A rental firm hires out inspection equipment to operators of outdoor electrical substations. It needs a battery-driven wheeled robot that patrols a switchyard alone, reads gauges, finds hot joints, and charges itself at a dock. Hirers treat such machines roughly: they are scraped along kerbs, hosed down, driven off in a van and sent out again next day. Depot staff with hand tools must be able to change a battery, a wheel or the camera unit. The pictures must stay clear in rain and dew.

The robot carries sensors that the firm already stocks: a laser scanner for finding its way, 109 mm across and 85 high; a zoom camera, 50 × 60 × 98 mm; and a thermal camera, 45 × 53 × 90 mm. A later camera may weigh 0.5 kg more.

The maker builds special machines in small series. It has machining, welding, printing, electronics and assembly in house, and regular suppliers for castings, mouldings, gears, sheet metal, rubber, springs, extrusions, forgings and coatings.

| Need | Target or limit |
|---|---|
| Number a year | 100 |
| Works cost | €18,000 with sensors; tooling €40,000 in all |
| Length × width × height, any pose | 850 × 800 × 1,200 mm |
| Path on which it turns round | 1.3 m wide |
| Mass | 75 kg |
| Speed; stopping distance | 1.2 m/s; 0.6 m |
| Running time | 5 h at 150 W average |
| Ramps, wet | 8° |
| Objects passed between the wheels | 60 mm high |
| Camera view | all round; 30° down to straight up |
| Camera speed | 60°/s round, 30°/s up and down |
| Return to a stored view | within 0.2° |
| Lens height | at least 800 mm |
| Rough handling | 200 N forward just below the cameras, 100 N down on a camera |
| Weather | IP55, up to 40 °C |
| Battery change | 10 min, one person |

---

**Turning round between the switchgear**

I size the running gear for 75 kg, the mass limit, and take 3 g for kerbs and van rides. The other load cases are the wet ramp, the stop from full speed, and the two hand loads.

Turning round on a 1.3 m path rules out a steered axle. Four fixed, driven wheels could do it, but they drag their tyres sideways at every turn and need four motors and reducers, which the cost aim won't bear. I choose two driven wheels in front and trailing casters behind. A single caster would always stand on the ground, but I expect the centre of mass 150 mm behind the axle and 400 up, and there the support would reach only 165 mm to each side. With two casters it reaches 236. Each gets a sprung arm, which keeps all four wheels loaded where the ground is uneven by up to about 4 mm. On rougher ground one caster lifts, and the robot can rock until that caster catches it.

Nothing supports the robot ahead of its axle. The casters lift at 150/400 = 0.375 g, or 3.7 m/s². Stopping within 0.6 m asks for 1.2²/(2 × 0.6) = 1.2 m/s²; I set 1.5, which takes 0.48 m. Going down an 8° ramp, about 2.3 m/s² is still available. That is enough for a controlled stop, and a front caster would meet every kerb first; a push or a failed brake needs the rollers named below.

**Two drives in one trough**

At 75 kg an 8° ramp pulls back with 102 N, and soft ground adds perhaps 37 N. On 270 mm wheels that is 139/2 × 0.135 = 9.4 N m each. A 200 W servo motor with a 35:1 planetary reducer gives 0.64 × 35 × 0.94 = 21 N m, and its 3,000 rpm make 1.2 m/s. The reducer is rated for 44 N m. Spring-applied brakes hold the robot when it is off.

Motor, reducer and mounting plate are 190 mm long. Laid in line across the robot, in a bent trough under the floor, the two sets leave 12 mm between the motors. That leads to a track of 500.

Each wheel sits on its own hollow axle in two 6005 bearings, so that the reducer's shaft has little to carry but torque. A driven wheel bears 243 N standing and 730 N at 3 g. Its middle lies 41 mm from the inner bearing, and the bearings are 22 apart: 730 × 41/22 = 1.4 kN on the outer one. A kerb that pushes sideways with 0.8 of the robot's weight adds 589 × 135/22 = 3.6 kN; the bearing can take about 6.5 kN.

The casters have 150 mm wheels and 63 mm of trail. A polyurethane buffer springs each arm through 7°, up to a solid stop. At the wheel it starts to give at 111 N, then by 1 mm for every 32 N. The two casters share 249 N; when one bears it all, it has given only (249 − 111)/32 = 4.3 mm, and the other lifts. A buffer soft enough to follow the ground would strike its stop at every kerb. Tests must show whether the rocking spoils the pictures; if so, the casters need a common rocking beam. Fork and arm are bent from 4 mm steel; their strength at 3 g isn't worked out yet.

**A shell that may be scraped**

Injection moulds for a body this long would use up the tooling money many times over. Painted sheet metal needs no mould, but it dents, and scratches show bare metal. I choose rotationally moulded polyethylene, coloured right through, 4 mm thick on the body and 3 mm on the mast. It carries little: the loads go through a welded 5052 aluminium chassis with a 6 mm floor and 3 mm side frames, laser-cut and bent, without tooling.

Such mouldings scatter in size and grow in the sun. The farthest floor screw, 415 mm from the middle, moves 415 × 40 K × 0.00016 = 2.7 mm, so the floor has slots that allow 3 mm each way. The foam under the shell is 7 mm thick, squeezed to 5 by bushes. Flat panels close the two hatches, with face gaskets on spacers, so the squeeze doesn't depend on who tightens the screws.

**Eyes above the fences**

The lens height calls for a mast. Two bent aluminium legs carry it inside the plastic cover. A push of 200 N at the mast plate, 344 mm above the deck, makes 69 N m; four M5 screws in rows 140 mm apart take 246 N each.

The scanner can't stand on the mast's top, where the camera head turns, and on the head it would swing with the cameras. I put it on a nose in front of the mast. It sees about 240° freely. To the rear it has only a narrow tunnel through the mast, with two cable posts standing in it.

Both cameras tilt together, one at each side of a small turning housing. Their pods are sawn from one aluminium extrusion: at 200 a year a simple die costs less than milling them from solid. A sheet-metal shield keeps the sun off. The zoom camera has a wiper, and both windows are heated against dew.

Belt drives would turn the head smoothly but need brakes to hold it. I use a bought worm pair, module 1 with 60 teeth, for each axis. Its lead angle of 3.6° locks itself at rest; whether it holds in a shaken van is to be tested. A small stepper drives it through a 2:1 belt. Turning the head needs about 1 N m, and the drive gives 5. Tilting needs 0.5 N m for the heavier camera and perhaps 1.5 for imbalance, and the drive gives 6. An eccentric sets the backlash to 0.04 mm, which at 30 mm radius is 0.08°. Absolute encoders read the wheels themselves.

**Leads, building and service**

A slip ring in the pan spindle lets the head turn without end. The pods' leads run through the hollow tilt shaft, with a slack loop for its travel. Only the bumper's lead runs in the open, for some 65 mm under the floor. The computer is screwed to a bare patch of the floor plate, which cools it in the open air without a fan through the wall.

Motors, reducers, worm pairs, bearings, battery, sensors and switchgear are bought. The chassis is welded and coated, then gets drives, casters and electronics. The body shell is lowered over it, and the deck plate with the mast frame closes the roof. Then come the mast shell and the scanner. The head is built and tested on the bench and goes on with four screws from inside the mast. Battery, panels, bumper and wheels come last.

In the depot, a drive wheel comes off with five screws, a caster wheel with two. The head needs the mast's rear cover off, with six, and both body panels, since its two leads are plugged in down there. The battery slides out to the rear, behind a panel with ten screws and a strap with two.

**Against the brief**

- Size: met. With the caster arms on their stops, length is 738 mm with the casters trailing and width 700 with both swung outward; height is 1,086 at the worst tilt.
- Turning: met, in a circle of about 1.15 m.
- Mass: estimated at 60 to 66 kg; to be weighed.
- Speed: 1.21 m/s by the sum, but loaded tyres roll a little slower; to be measured. If it falls short, the reducer needs a lower ratio. Stopping: about 0.52 m with the relay's delay; to be tested.
- Running time: met with a new battery, 845 Wh/150 W = 5.6 h. Aged to 80%, it lasts 4.5 h. For 5 h even then, it must hold 750/0.8 = 938 Wh when new.
- Wet ramp: torque met, 9.4 of 21 N m. Grip needs a friction of about 0.26 to climb, more on soft ground, and 0.32 to stop on the way down; to be tested.
- Objects between the wheels: met, except right beside the caster tyres. There the arms' ends are 61 mm up, and squash and wear can use up the 1 mm: they must end higher. Elsewhere there are about 70 mm, even with the arms on their stops.
- View: met, endless round and −30° to +90°. Camera speeds follow from the steppers; to be tested under load.
- Stored view: 0.08° of backlash; to be tested with the encoder.
- Lens height: met, 902 mm at the lowest tilt.
- 200 N below the cameras: strength to be proved with the robot held, but missed standing free, since it tips forward at about 115 N. Since it could fall on someone, it needs rollers straight ahead of the drive wheels, not between them, that catch it, yet don't lift the wheels at the foot of a ramp. They will meet kerbs first, and the bumper may have to move forward to stay ahead of them.
- 100 N on a camera: missed. At the lens it makes 10.8 N m, or 12.8 with the heavier camera and the imbalance, and on the sun shield's front edge, which tilted down lies 145 mm ahead of the axis, 14.5, and the worm pair is rated for 12. What it stands at rest is to be tested. The tilt needs a worm pair for 14.5 + 0.5 + 1.5 = 16.5 N m, which may need a bigger housing.
- Heavier camera: met on torque, 2 of 6 N m.
- IP55, 40 °C, clear windows and docking: to be tested. The thermal window has no wiper, and needs one if drops blur its picture.
- Battery change: to be timed. The ten panel screws are there for the seal, and they cost minutes; if it takes over 10, quick-release clamps must replace them.
- Cost: not costed, nor is the tooling; the parts, both shell moulds and the extrusion die have to be priced. The moulded shells, the bent sheet, the single extrusion and the two drives instead of four serve it.

Two more weak spots remain. The scanner and the ultrasonic sensors aren't safety-rated, so the last protection is the bumper's contact edge, at creeping speed. A person in the way at 1.2 m/s needs more: a safety-rated outdoor scanner must stop the robot in time, and it will weigh on the cost. And a broken brake lead closes that brake at once, without the gentle stop; the front rollers must catch the robot then too.

**It can fall forward, and may not see people**

The front rollers, the safety-rated scanner, the stronger tilt pair and the higher arm ends aren't yet in the model that follows. All four hold up its release.

design.py (build123d, millimetres) builds the pieces and their assembly, and ends with product, the parts list, where each made piece names the folder of its shop programs. Its other words: bodies: what moves as one, the first standing still; joins: how the copies of a body hold; joints: a tree, each at 0 in the pose drawn; stops: copies that meet at the end of a range; couples: gears, screws, belts and cables; rolls: how it runs on the floor; cables: drawn only; order: each copy with the way it comes from, and how far; show: about six seconds of the product at work; along: threaded on before the wire is fixed; bends: pressed aside as the other moves; yearly: how many are made in a year; spec: the ratings, loads, sizes and flows of such a product; drives: what moves each axis; tools: tool points with their payload. Part 1 of 5:

FILE: design.py
"""Outdoor substation inspection robot: two driven wheels, two sprung casters, a scanner mast and a pan-tilt camera head.
+y is forward; the origin lies on the floor under the middle of the drive axle."""

import math
from functools import cache

from build123d import *


SIDES = (-1, 1)
CLEAR = {2: 2.4, 3: 3.4, 4: 4.5, 5: 5.5, 6: 6.6, 8: 9}  # clearance holes, ISO 273
PITCH = {2: 0.4, 3: 0.5, 4: 0.7, 5: 0.8, 6: 1, 8: 1.25}
CLINCH = {3: (4.2, 6.3, 1.5), 4: (5.4, 7.9, 2), 5: (6.4, 8.7, 2)}  # clinch nuts: shank, body, height
SEAT = {19: 18.99, 28: 27.99, 32: 31.99, 47: 46.99, 62: 61.99}  # seats of the bearings' outer rings, M7
JOURNAL = {6: 6.005, 25: 25.005, 35: 35.005}  # ground seats of the inner rings, k5
SLIP = {6: 5.98, 12: 11.98, 25: 24.98}  # seats that slide together
WASHER_T, WASHER_SET = 2, 1.5  # rubber washers under all that stands in a panel
KEYWAY = {14: 9.3, 25: 14.8}  # from the axis to the keyway's floor, by bore; DIN 6885


def grid(us, vs):
    return [(u, v) for u in us for v in vs]


def circle_of(d, count, start=0, centre=(0, 0)):
    turns = [math.radians(start + 360 * k / count) for k in range(count)]
    return [(centre[0] + d / 2 * math.cos(a), centre[1] + d / 2 * math.sin(a)) for a in turns]


def both(u):
    return (-u, u)


def span(middle, size):
    return (middle - size / 2, middle + size / 2)


# Body shell
REAR_Y, FRONT_Y, BODY_X, SKIRT_X = -500, 185, 210, 268
SKIRT_Z, DECK_Z, SHELL_WALL = 178, 420, 4
FOAM_T, FOAM_SET = 3, 2  # closed-cell foam seals, free and fitted
SEAL_T, SEAL_SET = 7, 5  # the thick seals against the mouldings, free and fitted
RIM_Z = SKIRT_Z + SEAL_SET
MAST_MOULD_Z = 372  # the mast's moulding is closed down here, and its bottom routed off
SKIRT_FLANGE, SKIRT_R, SKIRT_SCREW_IN = 30, 6, 14  # the shell turns in under itself, and is screwed to the floor
RIM_SEAL_IN, RIM_SEAL_PAD = (3, 16), 28
SKIRT_BUSH, SKIRT_COLLAR, SKIRT_SLOT = 7, (13, 1.5), (13, 7.5)  # 3 of travel each way; 40 K moves the farthest screw by 2.7
RIVET_NUT_D, RIVET_NUT_HEAD, RIVET_NUT_L, RIVET_NUT_THREAD = 6, (9, 1), 16, (-6, -14.5)  # M4, closed end
CONSOLE_Y, CONSOLE_Z, RIDGE_Z, RIDGE_R = -420, 466, 474, 300
SHOULDER_Z, SCOOP_Z, FENDER_Z = 302, 265, 397
FENDER_NOTCH, FENDER_BROW = (122, 298), (152, 352)
ARCH_R, ARCH_LIP_R, ARCH_X, ARCH_Y, WELL_X = 144, 165, 275, 137, 214
ANTENNA_X, ANTENNA_Y, ANTENNA_HOLE = 239, -440, 16.2
FENDER_LAMP_X = 238
CONTROL_Y, CONTROL_HOLE = -460, 22.3  # 22 mm pilot devices, IEC 60947-5-1
BUTTON_X, CHARGE_SOCKET_X, DATA_SOCKET_X, STOP_X = (-161, -126, -91), -41, 0, 80
KEY_SWITCH = (-150, 443)
DECK_WINDOW, DECK_HOLE = ((-132, 132), (-186, 91)), 15  # the holes leave the roof 2.5 to move round the deck's spacers

# Panels
PANEL_T, PANEL_GAP = 3, 1.5
GASKET_T, GASKET_SET, PANEL_LAP, HATCH_R = 6, 4, 15, 9  # each panel overlaps a frame that is welded into the shell
HATCH_T, HATCH_RIM, HATCH_BROW, HATCH_TONGUE, INSERT_D, INSERT_L = 12, 6.5, 2.5, 1, 5, 6
RECESS, PANEL_SPACER, PANEL_HOLE = PANEL_T + GASKET_SET, 8, 5.5  # the wide holes let the shell grow
REAR_PANEL = ((-188, 188), (203, 458))
FRONT_PANEL = ((-194, 194), (190, 406))
PANEL_R = 12
REAR_SCREWS = grid((-115, 0, 115), (209, 452)) + grid(both(182), (284, 400))
FRONT_SCREWS = grid((-141, -47, 47, 141), (400,)) + grid(both(188), (232, 298, 364)) + grid(range(-159, 160, 53), (196,))
PULL, PULL_Z, PULL_DEPTH = (52, 29), 385, 16
DRAIN_X = 81
PLATE, PLATE_AT, PLATE_T = (102, 70), (115, 262), 0.8
PLATE_RIVETS = grid((PLATE_AT[0] - 46, PLATE_AT[0] + 46), (PLATE_AT[1] - 30, PLATE_AT[1] + 30))
LIGHT_BAR, LIGHT_BAR_Z = (160, 20), (340, 376)
SONAR_X, SONAR_Z, FRONT_CAMERA_Z, SENSOR_HOLE = 160, 254, 280, 18.3
VENT, VENTS = (30, 4), grid(both(128), (350,))

FLOOR_T, FRAME_T, BULKHEAD_T, DECK_T = 6, 3, 3, 8
DECK_Y, DECK_TOP = (-220, 125), DECK_Z + SEAL_SET + DECK_T
FLOOR_Z = SKIRT_Z - FLOOR_T
REAR_WALL_Y, FRONT_WALL_Y = -459, 144  # the shell's flange passes over both bulkheads
FRAME_X, FRAME_TOP, FRAME_FLANGE = 170, DECK_Z - SHELL_WALL, 30
FRAME_MID, FRAME_HALF = (REAR_WALL_Y + FRONT_WALL_Y) / 2, (FRONT_WALL_Y - REAR_WALL_Y) / 2 - BULKHEAD_T
FRAME_NUT_X, FRAME_NUT_Y = 151, (-45, 110, 265)
UNIT_Y, UNIT_Z, UNIT_PITCH = 200, 335, 150  # two stations for electronics on each side frame
DECK_SCREWS = grid(both(FRAME_NUT_X), [FRAME_MID + y for y in FRAME_NUT_Y])
SILL_Z, HATCH_X, HATCH_TOP, REAR_WALL_TOP = 219, 150, 384, 402
TROUGH_X, TROUGH_Y, TROUGH_Z, END_T, END_Z = 180, 62, 101, 8, 96
BATTERY, BATTERY_Y, BATTERY_Z, TRAY_T, TRAY_LIP = (180, 330, 150), -305, SILL_Z + 1, 2, 24
TRAY_X, TRAY_FEET = BATTERY[0] / 2 + 0.5 + TRAY_T, (-420, -160)
BATTERY_ENDS, HOOP_TOP = span(BATTERY_Y, BATTERY[1]), BATTERY_Z + BATTERY[2] + FOAM_SET + TRAY_T
STRAP_X, STRAP_Z, STRAP_W, STRAP_T = 93, 244, 42, 2
STRAP_SCREWS = grid(both(STRAP_X + 22), (STRAP_Z,))
EQUIPMENT_X, EQUIPMENT_Y, PILLAR_H, EQUIPMENT_T = (-116, 48, 154), (-85, -20, 136), 30, 8
EQUIPMENT_Z = SKIRT_Z + PILLAR_H + EQUIPMENT_T
PILLARS = grid((-106, 130), (-76,)) + grid((60, 130), (127,))
COMPUTER_AT, COMPUTER_BASE, COMPUTER_SCREWS = (-24, 81), (136, 110), grid(both(62), both(45))
MOTOR_WINDOW = (both(140), (-40, 22))
POWER_BOARD, POWER_BOARD_AT, POWER_BOARD_HOLES = (100, 130), (101, 55), grid(both(45), both(60))
CONTACTOR_AT, FUSE_AT, SWITCHGEAR_PITCH = (70, -50), (-70, -50), 64
GUARD, GUARD_AT, GUARD_SCREWS, GUARD_PORTS = (44, 34, 26), (0, -52), grid((0,), both(23)), grid(both(11), both(8))
RELAY, RELAY_AT, RELAY_SCREWS, RELAY_PORTS = (116, 36, 90), (0, -111), grid(both(66), (0,)), grid(range(-49, 50, 14), (0,)) + grid((-42, -14, 42), (-12,))
HOLD_UP, HOLD_UP_AT, HOLD_UP_SCREWS, HOLD_UP_PORTS = (40, 110, 50), (-117, -300), grid((0,), both(62)), grid((-8,), (24, 42))
POWER_PLUGS = {**dict(zip(("supply", "key", "computer", "head", "radio", "coil", "left drive", "right drive", "controller", "scanner"), grid(both(41), range(-44, 45, 22)))),
               "stop": (-2, -55), "hold-up": (-4, -16), "release": (14, -16)}
BOARD_T, SPACER_H = 1.6, 8
UNIT, UNIT_SCREWS = (132, 72, 28), grid(both(UNIT_PITCH / 2), (0,))
COMPUTER, CONTACTOR, FUSE, READER, PLUG_H = (110, 110, 55), (44, 40, 52), (50, 30, 26), (80, 46, 32), 6
BATTERY_PORTS, BATTERY_STEP = grid((-76, -58, -40, 40, 58, 76), (16 - BATTERY[1] / 2,)), 120  # toward the rear panel
DRIVER_PORTS, RADIO_PORTS, CONTROLLER_PORTS = grid(range(-54, 55, 18), (0,)) + [(0, 22)], grid(range(-48, 49, 16), (0,)), grid(range(-56, 57, 14), both(20))
COMPUTER_PORTS, CONTACTOR_PORTS, FUSE_PORTS = grid(range(-40, 41, 20), (-44,)), grid(both(12), both(10)), grid((-16, 0, 16), (0,))

# Under the floor
CONTACT, CONTACT_SPLIT, CONTACT_LOW = (76, 30), 129, TROUGH_Z - 5  # the dock's contacts pass under the trough
CONTACT_RAMP = (9, 6)
CONTACT_SEAT = CONTACT_SPLIT + WASHER_SET
CONTACTS_AT = ((-119, 103), (119, -215))
CONTACT_TOP_PITCH, CONTACT_LOW_PITCH = 40, 30
READER_BOX, READER_Y, READER_LOW = (130, 60), -455, 121
READER_BOX_SCREWS = grid(both(72), (READER_Y - 18, READER_Y + 18))
READER_SCREWS = grid(both(48), (READER_Y,))
BUMPER_X, BUMPER_Y, BUMPER_Z = 262, 188, 164
EDGE_DEPTH, EDGE_Z = 28, (153, 177)  # it switches after 4 and gives 20 in all; nothing rigid stands within 26 of its nose
BUMPER_SCREWS = grid((-168, -50, 50, 168), (155,))
EDGE_SCREW_X = (-240, -80, 80, 240)
BUMPER_LEAD, LEAD_HOLE = (112, 127), 12

# Drive wheels
WHEEL_D, WHEEL_W, TRACK = 270, 56, 500
AXLE_Z, WHEEL_RATIO = WHEEL_D / 2, 35
DRIVE_X = TROUGH_X + 2 * END_T  # outer face of the drive plate
DRIVE_SCREWS = grid(both(22), both(47))  # up, along the robot
SERVO_HOLES, SERVO_SPIGOT = circle_of(70, 4, 45), 50  # 60 mm servo flange
REDUCER_L, SERVO_L = 82, 100
FLANGE_HALF = FLOOR_Z - AXLE_Z - FOAM_SET
AXLE_BEARINGS = (7, 29)  # 6005, from the drive plate
RIM_D, RIM_SEAT, RIM_HALF, RIM_WEB = 196, 184, 24, (6, 19)
RIM_WELL, WELL_HALF = 170, 8  # takes one bead while the other goes over the flange
RIM_SCREWS, SPOKES = circle_of(48, 5), 5
AXLE_FACE = TRACK / 2 + RIM_WEB[0] - DRIVE_X
AXLE_THREAD, AXLE_NUT_H = (-4, AXLE_BEARINGS[0] + 1.5), 10.5
VALVE_Z, VALVE_HOLE = -1, 8.3

# Casters; the fork's x points the way the wheel trails
CASTER_X, CASTER_Y, CASTER_POSE = 208, -380, (-45, -15)
CASTER_D, CASTER_W, TRAIL = 150, 46, 63
CASTER_AXLE, CASTER_PIVOT, CASTER_STOP = (TRAIL, CASTER_D / 2), (-16, 110), (-32, 133)
FORK_T, FORK_IN, ARM_OUT, FORK_LOW, ARM_TOP = 4, 32, 30.5, 93, 130
FORK_GRADE = "S355MC to EN 10149-2"
BLOCK_Z, BLOCK_HALF = (143, 168), 20
ARM_TRAVEL, ARM_EDGE, BUMP_X, BUMP_Y, BLOCK_RELIEF = 7, ARM_TOP - 2 * FORK_T - 0.5, (-4, 12), 25, (5, 7)
BUMP_Z = CASTER_PIVOT[1] + Vector(BUMP_X[0] - CASTER_PIVOT[0], ARM_EDGE - CASTER_PIVOT[1]).rotate(Axis.Z, ARM_TRAVEL).Y
FORK_SCREWS = grid(both(11), (149, 161))
BUFFER_X = -39
SWIVEL_SCREWS, SWIVEL_BEARINGS = circle_of(54, 4, 45), (0, 22)  # 6201, from the floor's underside
HUB_D, HUB_SEAT, HUB_WEB, HUB_BEARING, HUB_BORE = 126, 116, 12, 4, 23
HUB_CLEAR, HUB_TAPPED = circle_of(66, 3, 30), circle_of(66, 3, 90)

# Mast
MAST_X, FOOT_X, MAST_WALL = 118, 172, 3
MAST_REAR, MAST_FRONT, MAST_TOP, KNEE_Z, FOOT_Z = -225, 22, 785, 622, 445
FOOT_REAR, FOOT_FRONT, FOOT_CORNER = -296, 178, 135
NOSE_Z, NOSE_TOP, NOSE_TIP, NOSE_CHIN, NOSE_THROAT = 706, 134, (181.5, 642), (156, 596), (110, 586)
NOSE_SONAR_X = 94
TEMPLE_X, TEMPLE_Y = 97, -180  # above the nose the flanks close in toward the scanner
SCALLOP, SCALLOP_X = (74, 34), 64  # two dents under the nose; the moulding shrinks clear of them
BIB, BIB_SHARE, RELIEF = (76, 34), 0.83, 4  # a raised pad under the chin
FOOT_SCREW_Y = (-190, 40)
CLIP_X, CLIP_SHARE = 28, 0.27
CLIP_EYE = (7, 5)  # behind these two screws, clips hold the slack of the nose's leads
COVER_X, COVER_Y, COVER_TOP, COVER_T = 111, MAST_REAR + 0.5, 778, 3  # the cover has the panels' gap at each side, for the scatter of the moulding
MAST_PLATE_Z, MAST_PLATE_T = MAST_TOP - MAST_WALL - SEAL_SET, 8
LEG_X, LEG_Z, LEG_FRONT = 88, (DECK_TOP, MAST_PLATE_Z - MAST_PLATE_T), -30
LEG_MID = sum(LEG_Z) / 2
LEG_SCREWS = grid(both(71), (-195, -55))
COVER_SCREWS = sorted(grid(both(104), (605, 750)) + grid(both(96), (464,)))
SHELF_SCREWS, SHELF_LOW = grid((-100, -50), (679,)), 667
SHELF_Z = NOSE_Z - MAST_WALL - 3
MOUTH, THROAT_X, THROAT_Y, TUNNEL_TOP = ((-54, 54), (674, 753)), 34, -165, 760
SCAN_WINDOW = ((-85, 85), (717, TUNNEL_TOP))
TUNNEL_SCREWS, TUNNEL_POST_X = grid(both(66), (-100,)), 16
TUNNEL_ENDS, TUNNEL_FLANGE = (COVER_Y + COVER_T + FOAM_SET, MAST_FRONT - MAST_WALL - SEAL_SET), 6
NAME_PLATE = ((-102, 102), (499, 590))
SCANNER_Y, SCANNER_D, SCANNER_FOOT, SCANNER_STEP = 78, 109, 80, NOSE_Z - SHELF_Z + FOAM_SET
SCANNER_SCREWS = grid(both(17), (SCANNER_Y - 10, SCANNER_Y + 18))
MOUNT_Y, MOUNT_X, MOUNT_LOW, MOUNT_SCREWS = SCANNER_Y - 30, 25, 648, grid(both(13), (659,))

# Pan housing; the head's own front is its -y
PAN_Y, PAN_POSE, TILT_POSE = -150, 12, 6
DECK_LEADS, GLAND_D, GLAND_WAYS = [(0, PAN_Y), *grid(both(45), (65,))], 25, circle_of(12, 4)
BASE_Z, BASE_T, BASE_SCREWS = MAST_TOP + 2, 5, circle_of(100, 6)
NECK_D, NECK_BORE, NECK_SPIGOT, BASE_SEAT = 120, 66, 76, 124
NECK_SCREWS = grid(both(51), (15,)) + grid(both(47), (-25,))  # beside the tunnel's throat; they fit one way round only
SPINDLE_Z, SPINDLE_SCREWS = BASE_Z - 1, circle_of(50, 4)
HOUSING_X, HOUSING_Y, HOUSING_Z, BROW_Z, BROW_Y = 80, 73, 799, 927, -4
TILT_Y, TILT_Z, HOOD_T, CHEEK_T = 33, 937, 2, 10
HOOD_R = HOUSING_Y - TILT_Y
CHEEK_X = HOUSING_X - CHEEK_T
PAN_FLOOR_T, PAN_BOSS_H = 12, 35
PAN_LOWER, PAN_UPPER = HOUSING_Z + 2, HOUSING_Z + PAN_BOSS_H - 12  # bearings 6007 and 6005
CIRCLIP_D, CIRCLIP_T, CIRCLIP_GROOVE = 49.5, 1.75, 1.85  # DIN 472 for a 47 bore
CHEEK_SCREWS = grid((-50, 0, 50), (HOUSING_Z + PAN_FLOOR_T / 2,))
CHEEK_PINS = grid(both(35), (HOUSING_Z + PAN_FLOOR_T / 2,))
CHEEK_SLOT, CHEEK_PIN_DEPTH = (6, 4.02), 6  # the first dowel places the cheek; the second, in a slot, only clocks it
HOOD_SCREW_X, HOOD_HOOK = HOUSING_X - 3.5, 17
HOOD_SCREWS, ROOF_SCREWS, HOOK_SCREWS = grid(both(HOOD_SCREW_X), (815, 870, 925)), grid(both(HOOD_SCREW_X), (3, 15)), grid(both(55), (11 - HOUSING_Y,))
HOOD_SEAM, HOOD_HOLE, HOOD_PLAY = span(8, 1), 4, 0.5
RIDGE_Y, RIDGE_T, RIDGE_TOP, RIDGE_SEAL_W = (-6, 14), 6, TILT_Z + HOOD_R - HOOD_T - FOAM_SET, 12
RIDGE_SCREWS = grid((-2, 9), (RIDGE_TOP - RIDGE_T / 2,))
CAP_SCREWS, CAP_T = circle_of(62, 4, 45), 10
TILT_RANGE, TILT_OVERRUN = (-30, 90), 3  # the hard stops lie so far past the working range
STOP_PIN_D, STOP_R, FINGER_X, FINGER_L = 6, 31, 5 - CHEEK_X, 26
STOP_ANGLE = math.radians((TILT_RANGE[1] - TILT_RANGE[0]) / 2 + TILT_OVERRUN) + math.asin(STOP_PIN_D / STOP_R)
TILT_STOPS = [(TILT_Y - STOP_R * math.cos(STOP_ANGLE), TILT_Z + s * STOP_R * math.sin(STOP_ANGLE)) for s in SIDES]
CARRIER_Y, CARRIER_SCREWS = -68, grid((16, 56), (-44,))
HEAD_BOARD, HEAD_BOARD_AT, HEAD_BOARD_HOLES = (76, 84), (27, 876), grid(both(34), both(38))
HEAD_PLUGS = {"slip ring": (-32, 12), "pan motor": (-32, -10), "tilt motor": (22, -25), "pan angle": (20, 37), "tilt angle": (23, -36), "thermal camera": (-21, -36), "zoom camera": (-8, -36), "wiper": (8, -36),
              "thermal fan": (-27, -26), "zoom fan": (-17, -26), "microphone": (-6, -26), "lamp": (5, -26)}  # on the board, whose y points down

# Worm unit, the same for pan and tilt: x along the worm, y toward the wheel, z off its seat
MODULE, WHEEL_TEETH, WORM_D, WORM_HALF, BACKLASH = 1, 60, 16, 15, 0.04  # the pair's whole backlash, as set: 0.08 degrees
LEAD = math.pi * MODULE
CENTRES, WORM_H, WHEEL_FACE = (WORM_D + MODULE * WHEEL_TEETH) / 2, 14, 10
WHEEL_L = WORM_H + WHEEL_FACE / 2
WORM_BEARINGS, BRACKET_END, BRACKET_FOOT = (-32, 28), 34, 4.5
ADJUSTER_D, ADJUSTER_L, BRACKET_PINS = 20, 5, [(23, -22)]
BRACKET_SCREWS, MOTOR_PLATE_SCREWS = grid(both(14), (-21,)), grid(both(13), (5,))
ECCENTRIC_D, ECCENTRIC_H, ECCENTRIC_THROW = 7.1, 6, 0.8  # under the first screw; it moves the mesh by 0.5 each way
STEPPER_Z, STEPPER_HOLES, MOTOR_PLATE_T = 38.7, grid(both(15.5), both(15.5)), 3  # NEMA 17; belt 2GT-126
PULLEY_TEETH, PULLEY_X = (32, 16), 41
KEY, KEY_L, KEY_DEPTH, KEY_Z = 5, 12, 3, 3  # DIN 6885 A 5x5x12
CODE_RING, READ_HEAD_R, READ_PINS = (40, 53, 2), 30, grid(both(7.5), (1,))
CODE_RING_Z, CODE_PILOT = WHEEL_L - WHEEL_FACE - CODE_RING[2], CODE_RING[0] - 0.03

# Pods, about the tilt axis
POD_X, POD_HALF, POD_NOSE, POD_WALL = 167, 61, 46, 5
POD_Y, POD_Z, LENS_Z = (-106, -51, 54, 99), (-35, 77), 21
LID_T, LID_GASKET, REBATE, POD_RIM = 3, 1.5, 4, 1.5
LID_SCREWS = grid(both(38), (-97.5, 90.5)) + grid(both(53), (36,))
WINDOW_D = {-1: 45, 1: 54}
WINDOW_T, WINDOW_SEAT, WINDOW_LEDGE, WINDOW_BED = 2, 3, 3, 1.5  # the silicone round and behind each window keeps its heat from the pod
HEATER_D, HEATER_T = {-1: (30, 37), 1: (43, 47)}, 0.5
HUB_L, POD_HUB_SCREWS = 13, circle_of(44, 4, 45)
SHAFT_HALF, SHAFT_SLOT, SLOT_W = POD_X - POD_HALF + 6, (-50, -18), 12
BAR_Y, BAR_Z = (16, 52), (59, 68)  # its front and rear flange: at every tilt the one stays 18 to 21 off the housing, the other 25 or more
BAR_T, BAR_SCREWS = 2, grid((-38,), (27, 41))  # the screws stand in the camera pod's lid
BARREL_X, BARREL_Y, BARREL_D, BARREL_L, STUB_Y, STUB_SEAT = 90, -82, 44, 85, -25, 19.5
STUB_BORE, STUB_GROOVE_D, STUB_GROOVE = 12.2, 10.4, (-4, -2)  # the O-ring lies past the lead-in, squeezed by a quarter
LEAD_IN_L, LEAD_IN_ANGLE = 1.5, 20  # ISO 3601-2
STUB_MOUTH = STUB_BORE + 2 * LEAD_IN_L * math.tan(math.radians(LEAD_IN_ANGLE))
WIPER_AT, WIPER_PARK, WIPER_GAP = (15, -20), 12, 1
WIPER_HUB_D, WIPER_HUB_L, WIPER_SET_Z, BLADE_X, BLADE_L, BLADE_BACK = 14, 12, 6, 42, 56, 8
WIPER_NOSE_D = 6  # the hub's nose ends flush with the pod's face, and keeps the shaft's O-ring in its bore
LEAF_T, LEAF_W, LEAF_CRANK, LEAF_FREE, LEAF_SCREWS = 0.5, 5, (10, 35), 2, grid((0,), both(4.5))  # 0.8 N/mm, bent 1.1 mm further than it sits: 0.9 N on the glass
SLED_TOP, SLED_Y, SLED_T = -9, (-84, 47), 2
SLED_SCREWS, CAMERA_SCREWS, FAN_SCREWS = grid(both(41), (-45, 10)), grid((-10,), (-60, -25)), [(-16, 5), (16, 37)]
SHIELD_T, SHIELD_Z, SHIELD_Y, SHIELD_BEND, SHIELD_R, SHIELD_FLATS = 2, 80, (-110, 108), 26, (40, 120), (3, 14, 10)
SHIELD_RISE = (sum(SHIELD_R) + SHIELD_T) * (1 - math.cos(math.radians(SHIELD_BEND))) + SHIELD_FLATS[0] * math.sin(math.radians(SHIELD_BEND))
POST_Y, POST_H = (-55, 55), SHIELD_Z + SHIELD_RISE - POD_Z[1]

# Turned pieces: (diameter, z, chamfer) round the half section
AXLE_HOUSING = [(SEAT[47], -4, 0.3), (49.96, -4, 0.3), (49.96, 0), (80, 0, 0.5), (80, 8, 0.5), (58, 8), (58, 50, 1), (SEAT[47], 50, 0.7), (SEAT[47], AXLE_BEARINGS[1]),
                (42, AXLE_BEARINGS[1]), (42, AXLE_BEARINGS[0] + 12), (SEAT[47], AXLE_BEARINGS[0] + 12)]
AXLE = [(14, -4, 0.5), (25, -4, 1), (25, AXLE_THREAD[1]), (JOURNAL[25], AXLE_THREAD[1]), (JOURNAL[25], 41), (30, 41, 0.5), (30, AXLE_FACE - 8),
        (60, AXLE_FACE - 8, 0.5), (60, AXLE_FACE, 0.5), (29.96, AXLE_FACE), (29.96, AXLE_FACE + 3, 0.5), (14, AXLE_FACE + 3, 0.5)]
AXLE_GAP = AXLE_BEARINGS[1] - AXLE_BEARINGS[0] - 12
AXLE_SPACER = [(25.2, 0, 0.5), (31, 0, 0.3), (31, AXLE_GAP, 0.3), (25.2, AXLE_GAP, 0.5)]
RIM = [(163, -RIM_HALF, 1), (RIM_D, -RIM_HALF, 1.5), (RIM_D, -20), (RIM_SEAT, -20), (RIM_SEAT, -WELL_HALF), (RIM_WELL, -WELL_HALF), (RIM_WELL, WELL_HALF), (RIM_SEAT, WELL_HALF), (RIM_SEAT, 20),
       (RIM_D, 20), (RIM_D, RIM_HALF, 1.5), (172, RIM_HALF), (160, RIM_WEB[1]), (30, RIM_WEB[1], 0.5), (30, RIM_WEB[0], 0.5), (163, RIM_WEB[0], 2)]
SWIVEL_HOUSING = [(SEAT[32], 0, 0.5), (39.9, 0, 0.5), (39.9, FLOOR_T), (66, FLOOR_T, 0.5), (66, 16, 0.5), (42, 16), (42, 32, 1), (SEAT[32], 32, 0.5), (SEAT[32], 22), (27, 22), (27, 10), (SEAT[32], 10)]
KINGPIN_THREAD, KINGPIN_HEAD, KINGPIN_FLATS = (30.5, 49), (BLOCK_Z[0] - FLOOR_Z - 6, BLOCK_Z[0] - FLOOR_Z), 17
KINGPIN = [(0, KINGPIN_HEAD[0]), (20, KINGPIN_HEAD[0], 0.5), (20, KINGPIN_HEAD[1], 0.5), (SLIP[12], KINGPIN_HEAD[1]), (SLIP[12], 49, 1), (0, 49)]
KINGPIN_SPACER = [(12.2, 0, 0.3), (17, 0, 0.3), (17, 12, 0.3), (12.2, 12, 0.3)]
PIVOT_PIN = [(0, -FORK_IN), (9.96, -FORK_IN, 0.5), (9.96, FORK_IN, 0.5), (0, FORK_IN)]
SPINDLE_HALF = ARM_OUT - FORK_T - 0.1  # short, so that the bolts clamp spacers, inner rings and sleeve
CASTER_SPINDLE = [(0, -SPINDLE_HALF), (SLIP[12], -SPINDLE_HALF, 0.5), (SLIP[12], SPINDLE_HALF, 0.5), (0, SPINDLE_HALF)]
HUB_PILOT = [(19, 0.5 - HUB_BEARING, 0.3), (HUB_BORE + 0.04, 0.5 - HUB_BEARING, 0.5), (HUB_BORE + 0.04, HUB_BEARING - 0.5, 0.5), (19, HUB_BEARING - 0.5, 0.3)]
CASTER_SPACER = [(12.2, HUB_WEB, 0.3), (16.5, HUB_WEB, 0.3), (16.5, ARM_OUT - FORK_T, 0.3), (12.2, ARM_OUT - FORK_T, 0.3)]
CASTER_HUB = [(HUB_BORE, 0, 0.3), (HUB_SEAT, 0, 1), (HUB_SEAT, 18), (HUB_D, 18), (HUB_D, 22, 1.5), (104, 22), (92, 17), (86, HUB_WEB), (SEAT[28], HUB_WEB, 0.5), (SEAT[28], HUB_BEARING), (HUB_BORE, HUB_BEARING)]
PAN_BASE = [(18, -5, 0.5), (NECK_BORE - 0.1, -5, 0.5), (NECK_BORE - 0.1, 0), (132, 0, 0.5), (132, BASE_T, 1), (60, BASE_T, 0.5), (60, SPINDLE_Z - BASE_Z), (18, SPINDLE_Z - BASE_Z)]
NECK_H = BASE_Z - MAST_PLATE_Z
NECK = [(NECK_BORE, -3, 0.5), (NECK_SPIGOT - 0.3, -3, 1), (NECK_SPIGOT - 0.3, 0), (NECK_D, 0, 1), (NECK_D, NECK_H, 0.5), (NECK_BORE, NECK_H, 0.5)]
SPINDLE_THREAD, SLIP_RING_L = (66, 76), 28
SPINDLE = [(22.2, 0, 0.5), (59.95, 0, 0.7), (59.95, 6, 0.3), (42, 6), (42, 15, 0.7), (JOURNAL[35], 15), (JOURNAL[35], 30.5, 1), (31, 30.5), (31, 36, 0.3), (SLIP[25], 36), (SLIP[25], SPINDLE_THREAD[0]),
           (25, SPINDLE_THREAD[0]), (25, 76, 1), (14, 76, 1), (14, SLIP_RING_L + 1.2), (22.2, SLIP_RING_L + 1.2)]
WORM = [(0, -32), (JOURNAL[6], -32, 0.4), (JOURNAL[6], -26), (9.5, -26, 0.3), (9.5, -WORM_HALF - 1, 1), (WORM_D + 2, -WORM_HALF - 1, 1), (WORM_D + 2, WORM_HALF + 1, 1), (9.5, WORM_HALF + 1, 1), (9.5, 28, 0.3),
        (JOURNAL[6], 28), (JOURNAL[6], 34), (SLIP[6], 34), (SLIP[6], 56, 0.4), (0, 56)]
WORM_FLAT = (40, 56, 2.5)
WHEEL_HUB = [(0, 0), (32, 0), (32, 1), (38, 1, 0.5), (38, CODE_RING_Z), (CODE_PILOT, CODE_RING_Z, 0.3), (CODE_PILOT, WHEEL_L - WHEEL_FACE), (0, WHEEL_L - WHEEL_FACE)]
ADJUSTER = [(12, 0), (ADJUSTER_D, 0, 0.7), (ADJUSTER_D, ADJUSTER_L, 0.7), (12, ADJUSTER_L)]
TILT_SHAFT = [(14, -SHAFT_HALF, 1), (SLIP[25], -SHAFT_HALF, 1), (SLIP[25], -CHEEK_X), (30, -CHEEK_X, 0.3),
              (30, CHEEK_X - WHEEL_L, 0.3), (JOURNAL[25], CHEEK_X - WHEEL_L), (JOURNAL[25], CHEEK_X + 12), (SLIP[25], CHEEK_X + 12), (SLIP[25], SHAFT_HALF, 1), (14, SHAFT_HALF, 1)]
TILT_CAP = [(47.05, 0, 0.3), (75, 0, 0.5), (75, CAP_T, 1), (37, CAP_T, 0.5), (37, 2.5), (42, 2.5), (42, 2.1), (47.05, 2.1)]
POD_HUB = [(25, 0, 0.5), (58, 0, 1), (58, HUB_L, 0.5), (25, HUB_L, 0.5)]
BARREL = [(0, 0), (BARREL_D, 0, 2), (BARREL_D, BARREL_L, 2), (32, BARREL_L, 0.5), (32, BARREL_L - 32), (14, BARREL_L - 32), (14, 18), (0, 13.8)]
STUB_L = BARREL_X - STUB_SEAT - POD_HALF
STUB_THREADS = ((-13, STUB_GROOVE[0]), (STUB_L + 2, STUB_L + 10))
STUB = [(6, -13, 0.5), (12, -13, 0.7), (12, STUB_GROOVE[0]), *grid((STUB_GROOVE_D,), STUB_GROOVE), (12, STUB_GROOVE[1]), (12, 0), (20, 0, 0.3),
        (20, STUB_L, 0.3), (10.4, STUB_L), (10.4, STUB_L + 2), (12, STUB_L + 2), (12, STUB_L + 10, 0.7), (6, STUB_L + 10, 0.5)]
SHIELD_POST = [(0, 0), (12, 0, 0.3), (12, POST_H, 0.3), (0, POST_H)]
WIPER_HUB = [(4, -WIPER_GAP), (WIPER_NOSE_D, -WIPER_GAP), (WIPER_NOSE_D, 0), (WIPER_HUB_D, 0, 0.5), (WIPER_HUB_D, WIPER_HUB_L, 0.3), (4, WIPER_HUB_L)]

# Sketch planes: (u, v) = (x, y), (y, z) and (x, z); the last looks toward -y
XY, YZ, XZ = Plane.XY, Plane.YZ, Plane.XZ
ADD, CUT, KEEP = Mode.ADD, Mode.SUBTRACT, Mode.INTERSECT


def outline(points):
    """A closed sketch through (u, v) or (u, v, corner radius)."""
    face = Face(Wire.make_polygon([(p[0], p[1], 0) for p in points]))
    for u, v, radius in (p for p in points if len(p) > 2 and p[2]):
        face = face.fillet_2d(radius, [min(face.vertices(), key=lambda w: math.hypot(w.X - u, w.Y - v))])
    return face


def mirrored(points):
    return points + [(-p[0], *p[1:]) for p in reversed(points) if p[0]]


def window(us, vs, radius=0, grow=0):
    (u0, u1), (v0, v1), r = (min(us) - grow, max(us) + grow), (min(vs) - grow, max(vs) + grow), radius and radius + grow
    return outline([(u0, v0, r), (u1, v0, r), (u1, v1, r), (u0, v1, r)])


def disc(d, at=(0, 0)):
    return Face(Wire.make_circle(d / 2, Plane(origin=(*at, 0))))


def slot(length, width, at=(0, 0), angle=0):
    with BuildSketch() as sketch:
        with Locations(at):
            SlotOverall(length, width, rotation=angle)
    return sketch.face()


def hexagon(across):
    return outline(circle_of(across / math.cos(math.pi / 6), 6))


def bent(points, t, radii=None):
    """Section of bent sheet: its one face runs through the points, and the metal lies to the left. Inner radii are t unless given."""
    line = [Vector(*p) for p in points]
    ways = [(b - a).normalized() for a, b in zip(line, line[1:])]
    lefts = [Vector(-w.Y, w.X) for w in ways]
    near, far = [tuple(line[0])[:2]], [tuple(line[0] + lefts[0] * t)[:2]]
    for k, corner in enumerate(line[1:-1]):
        r, turns_left = radii[k] if radii else t, ways[k].cross(ways[k + 1]).Z > 0
        other = corner + (lefts[k] + lefts[k + 1]) * (t / (1 + lefts[k].dot(lefts[k + 1])))
        near.append((corner.X, corner.Y, r + t * turns_left))
        far.append((other.X, other.Y, r + t * (not turns_left)))
    return outline(near + [tuple(line[-1])[:2], tuple(line[-1] + lefts[-1] * t)[:2]] + far[::-1])


def prism(sketches, plane, levels, mode=ADD):
    """Extrudes sketches between two levels: of z, x or y for XY, YZ and XZ, else along the plane's normal."""
    low, high = sorted(-v if plane is XZ else v for v in levels)
    faces = [plane.offset(low).location * s for s in (sketches if isinstance(sketches, list) else [sketches])]
    extrude(faces, high - low, dir=plane.z_dir, mode=mode)


def block(xs, ys, zs, radius=0, mode=ADD):
    prism(window(xs, ys, radius), XY, zs, mode)


def rods(d, spots, plane, levels, mode=ADD):
    prism([disc(d, spot) for spot in spots], plane, levels, mode)


def rod(d, levels, mode=ADD):
    rods(d, [(0, 0)], XY, levels, mode)


def holes(d, spots, plane, levels):
    rods(d, spots, plane, levels, CUT)


def chamfered(profile):
    """The corners (radius, z) of a turned profile, with its chamfers."""
    points, corners = [Vector(p[0] / 2, p[1]) for p in profile], []
    for k, (point, given) in enumerate(zip(points, profile)):
        sides = (points[k - 1], points[(k + 1) % len(points)])
        corners += [point + (side - point).normalized() * given[2] for side in sides] if len(given) > 2 else [point]
    return [(c.X, c.Y) for c in corners]


def turn(profile, places=(Location(),), mode=ADD):
    spin(outline(chamfered(profile)), places, mode)


def spin(section, places=(Location(),), mode=ADD):
    """Revolves a half section (radius, z) about the z of each place."""
    solid = revolve(XZ.location * section, Axis.Z, mode=Mode.PRIVATE)
    add([place * solid for place in places], mode=mode)


def facing(point, way):
    """A place whose z points the given way."""
    way = Vector(way).normalized()
    return Plane(origin=point, x_dir=(0, 1, 0) if abs(way.X) > 0.9 else Vector(0, 1, 0).cross(way) if abs(way.Y) < 0.1 else (1, 0, 0), z_dir=way).location


def on(plane, level, spots, way=1):
    """Places at spots of a sketch plane, pointing toward + or - z, x or y."""
    if plane is XY:
        return [facing((u, v, level), (0, 0, way)) for u, v in spots]
    if plane is YZ:
        return [facing((level, u, v), (way, 0, 0)) for u, v in spots]
    return [facing((u, level, v), (0, way, 0)) for u, v in spots]


def bores(d, places, depth, above=0):
    turn([(0, -depth), (d, -depth), (d, above), (0, above)], places, CUT)


def tapped(d, places, depth, spare=3):
    """Blind tapped holes: the thread, then the tap drill so many pitches deeper, and its point."""
    core, end = round(d - PITCH[d], 1), depth + spare * PITCH[d]
    turn([(0, 0), (d, 0), (d, -depth), (core, -depth), (core, -end), (0, -end - 0.3 * core)], places, CUT)


def reamed(d, places, depth):
    """Blind holes for dowels: the reamed part, the drill a little deeper, and its point."""
    core, end = d - 0.2, depth + 0.6
    turn([(0, 0), (d, 0), (d, -depth), (core, -depth), (core, -end), (0, -end - 0.3 * core)], places, CUT)


def countersunk(d, places, depth):
    """Through holes for ISO 10642 screws."""
    top = round(2.24 * d + 0.04, 1)
    turn([(0, 0), (top, 0), (CLEAR[d], (CLEAR[d] - top) / 2), (CLEAR[d], -depth), (0, -depth)], places, CUT)


def edges_at(part, axis, level):
    return [e for e in part.edges() if all(abs(abs(tuple(e @ t)[axis]) - abs(level)) < 1e-4 for t in (0, 0.5, 1))]


def face_place(x, low, high, share=0.5):
    """A place on a forward face of a side profile, between two of its corners (y, z)."""
    return facing((x, low[0] + (high[0] - low[0]) * share, low[1] + (high[1] - low[1]) * share), (0, high[1] - low[1], low[0] - high[0]))


def console_place(x):
    slope = (RIDGE_Z - CONSOLE_Z) / BODY_X
    crest = RIDGE_R * (math.hypot(1, slope) - 1)
    return facing((x, CONTROL_Y, RIDGE_Z - (abs(x) * slope or crest)), (math.copysign(slope, x) if x else 0, 0, 1))


CONTROLS = [console_place(x) for x in (*BUTTON_X, CHARGE_SOCKET_X, DATA_SOCKET_X, STOP_X)] + on(XZ, CONSOLE_Y, [KEY_SWITCH])
ANTENNAS = on(XY, SHOULDER_Z, grid(both(ANTENNA_X), (ANTENNA_Y,)))
FENDER_LAMPS = [face_place(x, FENDER_NOTCH, FENDER_BROW, 0.48) for x in both(FENDER_LAMP_X)]
NOSE_SONARS = [face_place(x, NOSE_TIP, (NOSE_TOP, NOSE_Z), 0.27) for x in both(NOSE_SONAR_X)]
GROUND_CAMERA = face_place(0, NOSE_CHIN, NOSE_TIP, 0.4)  # it looks 29 degrees down, at the path 1.1 m ahead of the bumper
FOOT_SCREWS = [p for s in SIDES for p in on(YZ, s * FOOT_X, grid(FOOT_SCREW_Y, (DECK_TOP - DECK_T / 2,)), s)]
CLIP_SCREWS = [face_place(x, (FOOT_FRONT, DECK_Z), NOSE_THROAT, CLIP_SHARE) for x in both(CLIP_X)]
CASTERS_AT = grid(both(CASTER_X), (CASTER_Y,))
HATCH_Y = (REAR_Y + RECESS, FRONT_Y - RECESS)
REAR_NUTS, FRONT_NUTS = on(XZ, HATCH_Y[0], REAR_SCREWS, -1), on(XZ, HATCH_Y[1], FRONT_SCREWS)
SKIRT_SCREWS = (grid(both(90), (REAR_Y + SKIRT_SCREW_IN,)) + grid(both(SKIRT_X - SKIRT_SCREW_IN), (REAR_Y + SKIRT_SCREW_IN, -320, -ARCH_Y - SKIRT_SCREW_IN))
                + grid(both(WELL_X - SKIRT_SCREW_IN), both(85)) + grid((*both(80), *both(BODY_X - SKIRT_SCREW_IN)), (HATCH_Y[1] - SKIRT_SCREW_IN,)))


# ---------------------------------------------------------------- shells and panels


@cache
def body_skin():
    """The outside of the body's moulding."""
    beyond, low = REAR_Y - 30, SKIRT_Z - 12
    with BuildPart() as core:
        prism(outline([(beyond, low), (FRONT_Y, low), (FRONT_Y, DECK_Z, 11), (CONSOLE_Y, DECK_Z, 6), (CONSOLE_Y, RIDGE_Z + 9), (beyond, RIDGE_Z + 9)]), YZ, both(BODY_X))
        prism(outline(mirrored([(BODY_X, low), (BODY_X, CONSOLE_Z), (0, RIDGE_Z, RIDGE_R)])), XZ, (beyond, FRONT_Y), KEEP)
        fillet([e for e in edges_at(core, 1, CONSOLE_Y) if e.bounding_box().min.Z > CONSOLE_Z - 1 and e.center().Y < 0], 10)
        fillet([e for e in edges_at(core, 0, BODY_X) if e.center().Y > beyond + 1 and e.center().Z > low + 1], 8)
    fender = [(beyond, low), (170, low), (170, SKIRT_Z + 4, 20), (*FENDER_NOTCH, 10), (*FENDER_BROW, 12), (125, FENDER_Z, 14), (55, FENDER_Z, 30), (-131, SCOOP_Z, 110),
              (-300, SCOOP_Z, 120), (-385, SHOULDER_Z, 60), (-468, SHOULDER_Z, 20), (beyond, 238)]
    with BuildPart() as fairing:
        prism(outline(fender), YZ, both(SKIRT_X))
        fillet([e for e in edges_at(fairing, 0, SKIRT_X) if e.center().Y > beyond + 1 and e.center().Z > low + 1], 8)
    with BuildPart() as skin:
        add([core.part, fairing.part])
        rim = [e for e in edges_at(skin, 0, BODY_X) if beyond + 1 < e.center().Y < FRONT_Y - 9 and low + 1 < e.center().Z < FENDER_Z + 1]
        fillet(rim, 5)
        split(bisect_by=Plane((0, REAR_Y, 0), z_dir=(0, 1, 0)))
        fillet([e for e in edges_at(skin, 1, REAR_Y) if e.center().Z > low + 1], 6.5)
        axles = [facing((0, 0, AXLE_Z), (s, 0, 0)) for s in SIDES]
        spin(outline([(0, SKIRT_X - 2), (ARCH_LIP_R + 2, SKIRT_X - 2), (ARCH_LIP_R - 7, ARCH_X, 10), (0, ARCH_X)]), axles)
        spin(outline([(0, WELL_X), (ARCH_R, WELL_X, 6), (ARCH_R, ARCH_X, 6), (ARCH_R + 8, ARCH_X), (ARCH_R + 8, ARCH_X + 5), (0, ARCH_X + 5)]), axles, CUT)
        split(bisect_by=XY.offset(RIM_Z))
        fillet(skin.faces().sort_by(Axis.Z)[0].edges(), SKIRT_R)
    return skin.part


def hatch(panel):
    return window(*panel, HATCH_R + PANEL_LAP, -PANEL_LAP)


def skirt_line(inset, radius):
    """The shell's lower edge in plan, so far inside its walls."""
    tail, arch, well = SKIRT_X - inset, -ARCH_Y - inset, WELL_X - inset
    return outline(mirrored([(*corner, radius) for corner in ((tail, REAR_Y + inset), (tail, arch), (well, arch), (well, HATCH_Y[1] - inset))]))


def skirt_opening():
    """The way in for the chassis and both swivel housings."""
    with BuildSketch() as opening:
        add(skirt_line(SKIRT_FLANGE, HATCH_R))
        with Locations(*CASTERS_AT):
            Circle(38)
    return opening.face()


@cache
def make_body_shell():
    room = offset(body_skin(), -SHELL_WALL)
    with BuildPart() as part:
        add(body_skin())
        add(room, mode=CUT)
        prism(skirt_opening(), XY, span(RIM_Z, 12), CUT)
        prism(window(*REAR_PANEL, PANEL_R, PANEL_GAP), XZ, span(REAR_Y, 12), CUT)
        prism(window(*FRONT_PANEL, PANEL_R, PANEL_GAP), XZ, span(FRONT_Y, 12), CUT)
        block(*DECK_WINDOW, span(DECK_Z, 20), 8, CUT)
        holes(DECK_HOLE, DECK_SCREWS, XY, span(DECK_Z, 20))
        holes(RIVET_NUT_D, SKIRT_SCREWS, XY, span(RIM_Z, 12))
        bores(CONTROL_HOLE, CONTROLS, 8, 1)
        bores(ANTENNA_HOLE, ANTENNAS, 6, 1)
        bores(12.3, FENDER_LAMPS, 6, 1)
    return part.part


def hatch_tongue(panel):  # it centres the frame in the shell's opening
    return window(*panel, PANEL_R, PANEL_GAP - 0.2)


def hatch_frame(panel, face, way, low, bed, nuts):
    """Hot-gas welded all round behind the shell's opening: it stiffens the opening's edge, and holds the gasket's bed and the blind nuts."""
    (_, side), (_, top) = panel
    with BuildPart() as part:
        prism(outline(mirrored([(side + HATCH_RIM, low), (side + HATCH_RIM, top + HATCH_BROW, PANEL_R + HATCH_RIM)])), XZ, (face, face + way * HATCH_T))
        prism(hatch_tongue(panel), XZ, (face - way * HATCH_TONGUE, face))
        prism(bed, XZ, (face - way * HATCH_TONGUE, face + way * (RECESS - SHELL_WALL)), CUT)
        prism(hatch(panel), XZ, (face, face + way * HATCH_T), CUT)
        bores(INSERT_D, nuts, INSERT_L + 1)
    return part.part


def make_rear_hatch_frame():
    return hatch_frame(REAR_PANEL, REAR_Y + SHELL_WALL, 1, RIM_Z + RIVET_NUT_L + 0.5, window(*REAR_PANEL, PANEL_R), REAR_NUTS)


def front_bed():
    """It runs out at the bottom, where the frame stands on the shell's flange."""
    (_, side), (low, top) = FRONT_PANEL
    return outline(mirrored([(BODY_X, FLOOR_Z), (BODY_X, low), (side, low), (side, top, PANEL_R)]))


def make_front_hatch_frame():
    return hatch_frame(FRONT_PANEL, FRONT_Y - SHELL_WALL, -1, RIM_Z + SHELL_WALL, front_bed(), FRONT_NUTS)


def relief(size):
    """A shallow pad with sloping sides, on a root."""
    with BuildPart() as part:
        with BuildSketch(XY.offset(-2 * RELIEF)):
            RectangleRounded(size[0] + 4 * RELIEF, size[1] + 4 * RELIEF, 22)
        extrude(amount=3 * RELIEF, taper=45)
        fillet(part.edges().group_by(Axis.Z)[-1], 5)
    return part.part

@cache
def mast_skin():
    """The outside of the mast's moulding: a column with a nose and a tapered crown, and a pocketed buttress on each side."""
    low, lean = MAST_MOULD_Z, (MAST_REAR - FOOT_REAR) / (KNEE_Z - DECK_Z)
    rake = (FOOT_FRONT - NOSE_THROAT[0]) / (NOSE_THROAT[1] - DECK_Z)
    rear, front = FOOT_REAR - 5 * lean, FOOT_FRONT + 5 * rake  # flats on which it lies to be routed
    side = [(rear, low), (front, low), (front, DECK_Z - 5), (*NOSE_THROAT, 5), (*NOSE_CHIN, 9), (*NOSE_TIP, 9), (NOSE_TOP, NOSE_Z, 9), (MAST_FRONT + 12, NOSE_Z),
            (MAST_FRONT + 12, MAST_TOP), (MAST_REAR, MAST_TOP, 6), (MAST_REAR, KNEE_Z, 20), (rear, DECK_Z - 5)]
    flare = (FOOT_X - MAST_X) / (KNEE_Z - FOOT_Z)
    corner, edge = Vector(FOOT_X, FOOT_CORNER, DECK_Z), Vector(MAST_X, FOOT_FRONT - 7, DECK_Z)
    with BuildPart() as buttress:
        prism(outline([(60, DECK_Z - 6), (FOOT_X, DECK_Z - 6), (FOOT_X, FOOT_Z, 20), (MAST_X - 60 * flare, KNEE_Z + 60), (60, KNEE_Z + 60)]), XZ, (-400, 300))
        split(bisect_by=Plane((0, FOOT_REAR + 7, DECK_Z), z_dir=(0, 1, -lean)))
        split(bisect_by=Plane(edge, z_dir=Vector(0, -rake, 1).cross(corner - edge) * -1))
        fillet([e for e in buttress.edges() if e.bounding_box().min.X > 90 and e.bounding_box().size.Z > 1], 6)
        prism(outline([(-246, 452, 12), (74, 452, 12), (28, 578, 12), (-190, 578, 12)]), YZ, (0, FOOT_X + 1), CUT)
        flank = max((f for f in buttress.faces() if f.inner_wires() and f.center().X > 100), key=lambda f: f.area)
        fillet(flank.inner_wires()[0].edges(), 6)
        split(bisect_by=YZ.offset(MAST_X - 5))
    with BuildPart() as taper:
        block(both(FOOT_X), (REAR_Y, front + 10), (low - 10, NOSE_Z))
        prism(outline(mirrored([(2 * MAST_X - TEMPLE_X, 2 * TEMPLE_Y - MAST_FRONT, 7), (TEMPLE_X, MAST_FRONT, 7)])), XY, (NOSE_Z, MAST_TOP + 10))
        fillet(next(w for f in taper.faces() for w in f.inner_wires()).edges(), 4)
    bib = face_place(0, (FOOT_FRONT, DECK_Z), NOSE_THROAT, BIB_SHARE) * relief(BIB)
    scallops = [face_place(x, NOSE_CHIN, NOSE_TIP) * Rot(180, 0, 0) * relief(SCALLOP) for x in both(SCALLOP_X)]
    with BuildPart() as skin:
        prism(outline(side), YZ, both(MAST_X))
        add(taper.part, mode=KEEP)
        fillet([e for e in edges_at(skin, 0, MAST_X) if e.center().Z > low + 1] + [e for e in edges_at(skin, 2, MAST_TOP) if e.center().Y > TEMPLE_Y], 5)
        add([buttress.part, mirror(buttress.part, YZ, mode=Mode.PRIVATE)])
        floors = [f for f in skin.faces().filter_by(Axis.X) if abs(abs(f.center().X) - MAST_X) < 1e-4 and f.bounding_box().max.Z < KNEE_Z and f.bounding_box().min.Z > DECK_Z]
        fillet([e for f in floors for e in f.edges()], 4)
        add(bib)
        add(scallops, mode=CUT)
    return skin.part


@cache
def make_mast_shell():
    with BuildPart() as part:
        add(mast_skin().solid().hollow([], -MAST_WALL))
        split(bisect_by=XY.offset(DECK_Z))
        prism(window(both(COVER_X), (DECK_Z - 20, COVER_TOP), 9), XZ, (FOOT_REAR - 10, MAST_REAR + 4), CUT)
        prism(window(*SCAN_WINDOW, 11), XZ, span(MAST_FRONT, 10), CUT)
        holes(BASE_SEAT, [(0, PAN_Y)], XY, span(MAST_TOP, 8))
        holes(SCANNER_FOOT + 1, [(0, SCANNER_Y)], XY, span(NOSE_Z, 8))
        bores(SENSOR_HOLE, [*NOSE_SONARS, GROUND_CAMERA], 4, 1)
        bores(CLEAR[4], FOOT_SCREWS + CLIP_SCREWS, 4, 1)
    return part.part


def make_rear_panel():
    with BuildPart() as part:
        sheet = (REAR_Y, REAR_Y + PANEL_T)
        prism(window(*REAR_PANEL, PANEL_R), XZ, sheet)
        prism(window(span(0, PULL[0]), span(PULL_Z, PULL[1]), 2), XZ, sheet, CUT)
        holes(PANEL_HOLE, REAR_SCREWS, XZ, sheet)
        holes(3.1, PLATE_RIVETS, XZ, sheet)
        holes(10, grid(both(DRAIN_X), (REAR_PANEL[1][0] + 1,)), XZ, sheet)
    return part.part


def make_front_panel():
    with BuildPart() as part:
        sheet = (FRONT_Y - PANEL_T, FRONT_Y)
        prism(window(*FRONT_PANEL, PANEL_R), XZ, sheet)
        prism([slot(*LIGHT_BAR, (0, z)) for z in LIGHT_BAR_Z] + [slot(*VENT, spot) for spot in VENTS], XZ, sheet, CUT)
        holes(PANEL_HOLE, FRONT_SCREWS, XZ, sheet)
        holes(SENSOR_HOLE, grid(both(SONAR_X), (SONAR_Z,)) + [(0, FRONT_CAMERA_Z)], XZ, sheet)
    return part.part


def panel_gasket(panel, screws, sheet):
    """Stuck to the panel's back, it is pressed face-on against the hatch frame, as far as the spacers in its holes allow."""
    with BuildPart() as part:
        prism(window(*panel, PANEL_R, -1), XZ, sheet)
        prism(hatch(panel), XZ, sheet, CUT)
        holes(PANEL_SPACER - 0.3, screws, XZ, sheet)
    return part.part


def make_rear_gasket():
    return panel_gasket(REAR_PANEL, REAR_SCREWS, (REAR_Y + PANEL_T, REAR_Y + PANEL_T + GASKET_T))


def make_front_gasket():
    return panel_gasket(FRONT_PANEL, FRONT_SCREWS, (FRONT_Y - PANEL_T - GASKET_T, FRONT_Y - PANEL_T))


def make_rim_seal():
    """Under the shell's walls, in line with the screws that press it, and widened round each of them."""
    with BuildPart() as part:
        with BuildSketch(XY.offset(SKIRT_Z)):
            add(skirt_line(RIM_SEAL_IN[0], 16))
            add(skirt_line(RIM_SEAL_IN[1], 16), mode=CUT)
            with Locations(*SKIRT_SCREWS):
                Circle(RIM_SEAL_PAD / 2)
                Circle(RIVET_NUT_HEAD[0] / 2 + 0.5, mode=CUT)
            add(skirt_line(RIM_SEAL_IN[0], 16), mode=KEEP)
        extrude(amount=SEAL_T)
    return part.part


def make_panel_pull():
    with BuildPart() as part:
        prism(window(span(0, PULL[0]), span(0, PULL[1]), 2, 8), XZ, (0, 2))
        prism(window(span(0, PULL[0]), span(0, PULL[1]), 2, 2), XZ, (0, PULL_DEPTH))
        prism(window(span(0, PULL[0]), span(0, PULL[1]), 2), XZ, (0, PULL_DEPTH - 2), CUT)
    return part.part


def make_rating_plate():
    with BuildPart() as part:
        sheet = (REAR_Y - PLATE_T, REAR_Y)
        prism(window(span(PLATE_AT[0], PLATE[0]), span(PLATE_AT[1], PLATE[1]), 2), XZ, sheet)
        holes(3.1, PLATE_RIVETS, XZ, sheet)
    return part.part


def make_mast_cover():
    """Closes the mast's back; its two wings fill the gaps beside the leaning flanks. The mast drains under its lower edge."""
    low, wide = DECK_Z + 2, COVER_X - PANEL_GAP
    wing, lean = KNEE_Z - 34, (MAST_REAR - FOOT_REAR) / (KNEE_Z - DECK_Z)
    with BuildPart() as part:
        prism(bent([(wide, FOOT_REAR), (wide, COVER_Y + COVER_T), (-wide, COVER_Y + COVER_T), (-wide, FOOT_REAR)], COVER_T, (4, 4)), XY, (low, wing))
        prism(outline([(FOOT_REAR + 1, low), (0, low), (0, wing), (FOOT_REAR + 1 + (wing - low) * lean, wing)]), YZ, both(wide), KEEP)
        prism(outline(mirrored([(wide - 7, wing), (wide - 7, wing + 5), (wide, wing + 5), (wide, COVER_TOP - 0.5, 8.5)])), XZ, (COVER_Y, COVER_Y + COVER_T))
        prism(window(*MOUTH, 5), XZ, (COVER_Y, COVER_Y + COVER_T), CUT)
        holes(CLEAR[4], COVER_SCREWS, XZ, (COVER_Y, COVER_Y + COVER_T))
    return part.part


def make_name_plate():
    with BuildPart() as part:
        prism(window(*NAME_PLATE, 2), XZ, (COVER_Y - 1, COVER_Y))
    return part.part


def make_scanner_tunnel():
    """The scanner looks to the rear through its throat and funnel, and rain leaves that way; the head's two leads drop through its hollow posts with their plugs on."""
    start, (back, end), wide = THROAT_Y, TUNNEL_ENDS, SCAN_WINDOW[0][1]
    posts = grid(both(TUNNEL_POST_X), (PAN_Y,))
    with BuildPart() as part:
        prism(outline(mirrored([(THROAT_X + 2, start), (wide + 2, end - 2)])), XY, (SHELF_Z, TUNNEL_TOP + 2))
        prism(outline(mirrored([(THROAT_X, start), (wide, end - 2)])), XY, (NOSE_Z, TUNNEL_TOP), CUT)
        for grow, mode in ((2, ADD), (0, CUT)):
            mouth = XZ.offset(-back - 2).location * window(*MOUTH, 5, grow)
            throat = XZ.offset(-start).location * window(both(THROAT_X), (NOSE_Z, TUNNEL_TOP), 2, grow)
            loft([mouth, throat], ruled=True, mode=mode)
        prism(window(*MOUTH, 5, TUNNEL_FLANGE) - window(*MOUTH, 5), XZ, (back, back + 2))
        prism(window(both(wide + TUNNEL_FLANGE), (SHELF_Z, TUNNEL_TOP + TUNNEL_FLANGE), 2) - window(*SCAN_WINDOW, 11), XZ, (end - 2, end))
        block(both(74), span(TUNNEL_SCREWS[0][1], 18), (SHELF_Z, NOSE_Z), 4)
        prism([slot(22, 14, spot, 90) for spot in posts], XY, (NOSE_Z, TUNNEL_TOP))
        prism([slot(19, 11, spot, 90) for spot in posts], XY, (SHELF_Z, TUNNEL_TOP + 3), CUT)
        holes(CLEAR[4], TUNNEL_SCREWS, XY, (SHELF_Z, NOSE_Z))
    return part.part


def tunnel_gasket(opening, radius, sheet):
    with BuildPart() as part:
        prism(window(*opening, radius, TUNNEL_FLANGE), XZ, sheet)
        prism(window(*opening, radius), XZ, sheet, CUT)
    return part.part


def make_mouth_gasket():
    return tunnel_gasket(MOUTH, 5, (TUNNEL_ENDS[0] - FOAM_T, TUNNEL_ENDS[0]))


def make_window_gasket():
    return tunnel_gasket(SCAN_WINDOW, 11, (TUNNEL_ENDS[1], TUNNEL_ENDS[1] + SEAL_T))


def make_reader_box():
    with BuildPart() as part:
        sizes = span(0, READER_BOX[0]), span(READER_Y, READER_BOX[1])
        block(*sizes, (READER_LOW, FLOOR_Z), 6)
        fillet(part.edges().group_by(Axis.Z)[0], 4)
        block(both(79), sizes[1], (FLOOR_Z - 4, FLOOR_Z), 6)
        prism(window(*sizes, 6, -3), XY, (READER_LOW + 3, FLOOR_Z), CUT)
        holes(CLEAR[4], READER_BOX_SCREWS, XY, (FLOOR_Z - 4, FLOOR_Z))
    return part.part


# ---------------------------------------------------------------- chassis


def contact_spots(pitch):
    return [(x + d, y) for x, y in CONTACTS_AT for d in both(pitch / 2)]


SWIVEL_SPOTS = [(x + u, y + v) for x, y in CASTERS_AT for u, v in SWIVEL_SCREWS]


# the floor's edge follows the shell's rim
ARCH_EDGE = [(SKIRT_X, 159, 3), (ARCH_X, 151, 8), (ARCH_X, ARCH_Y, 5), (WELL_X, ARCH_Y, 7)]
FLOOR_EDGE = [(SKIRT_X, REAR_Y, 6), *[(x, -y, r) for x, y, r in ARCH_EDGE], *ARCH_EDGE[::-1], (SKIRT_X, 169, 7), (BODY_X, 169, 6), (BODY_X, FRONT_Y, 7)]
FLOOR_LEADS = [*CONTACTS_AT, (0, READER_Y), BUMPER_LEAD]
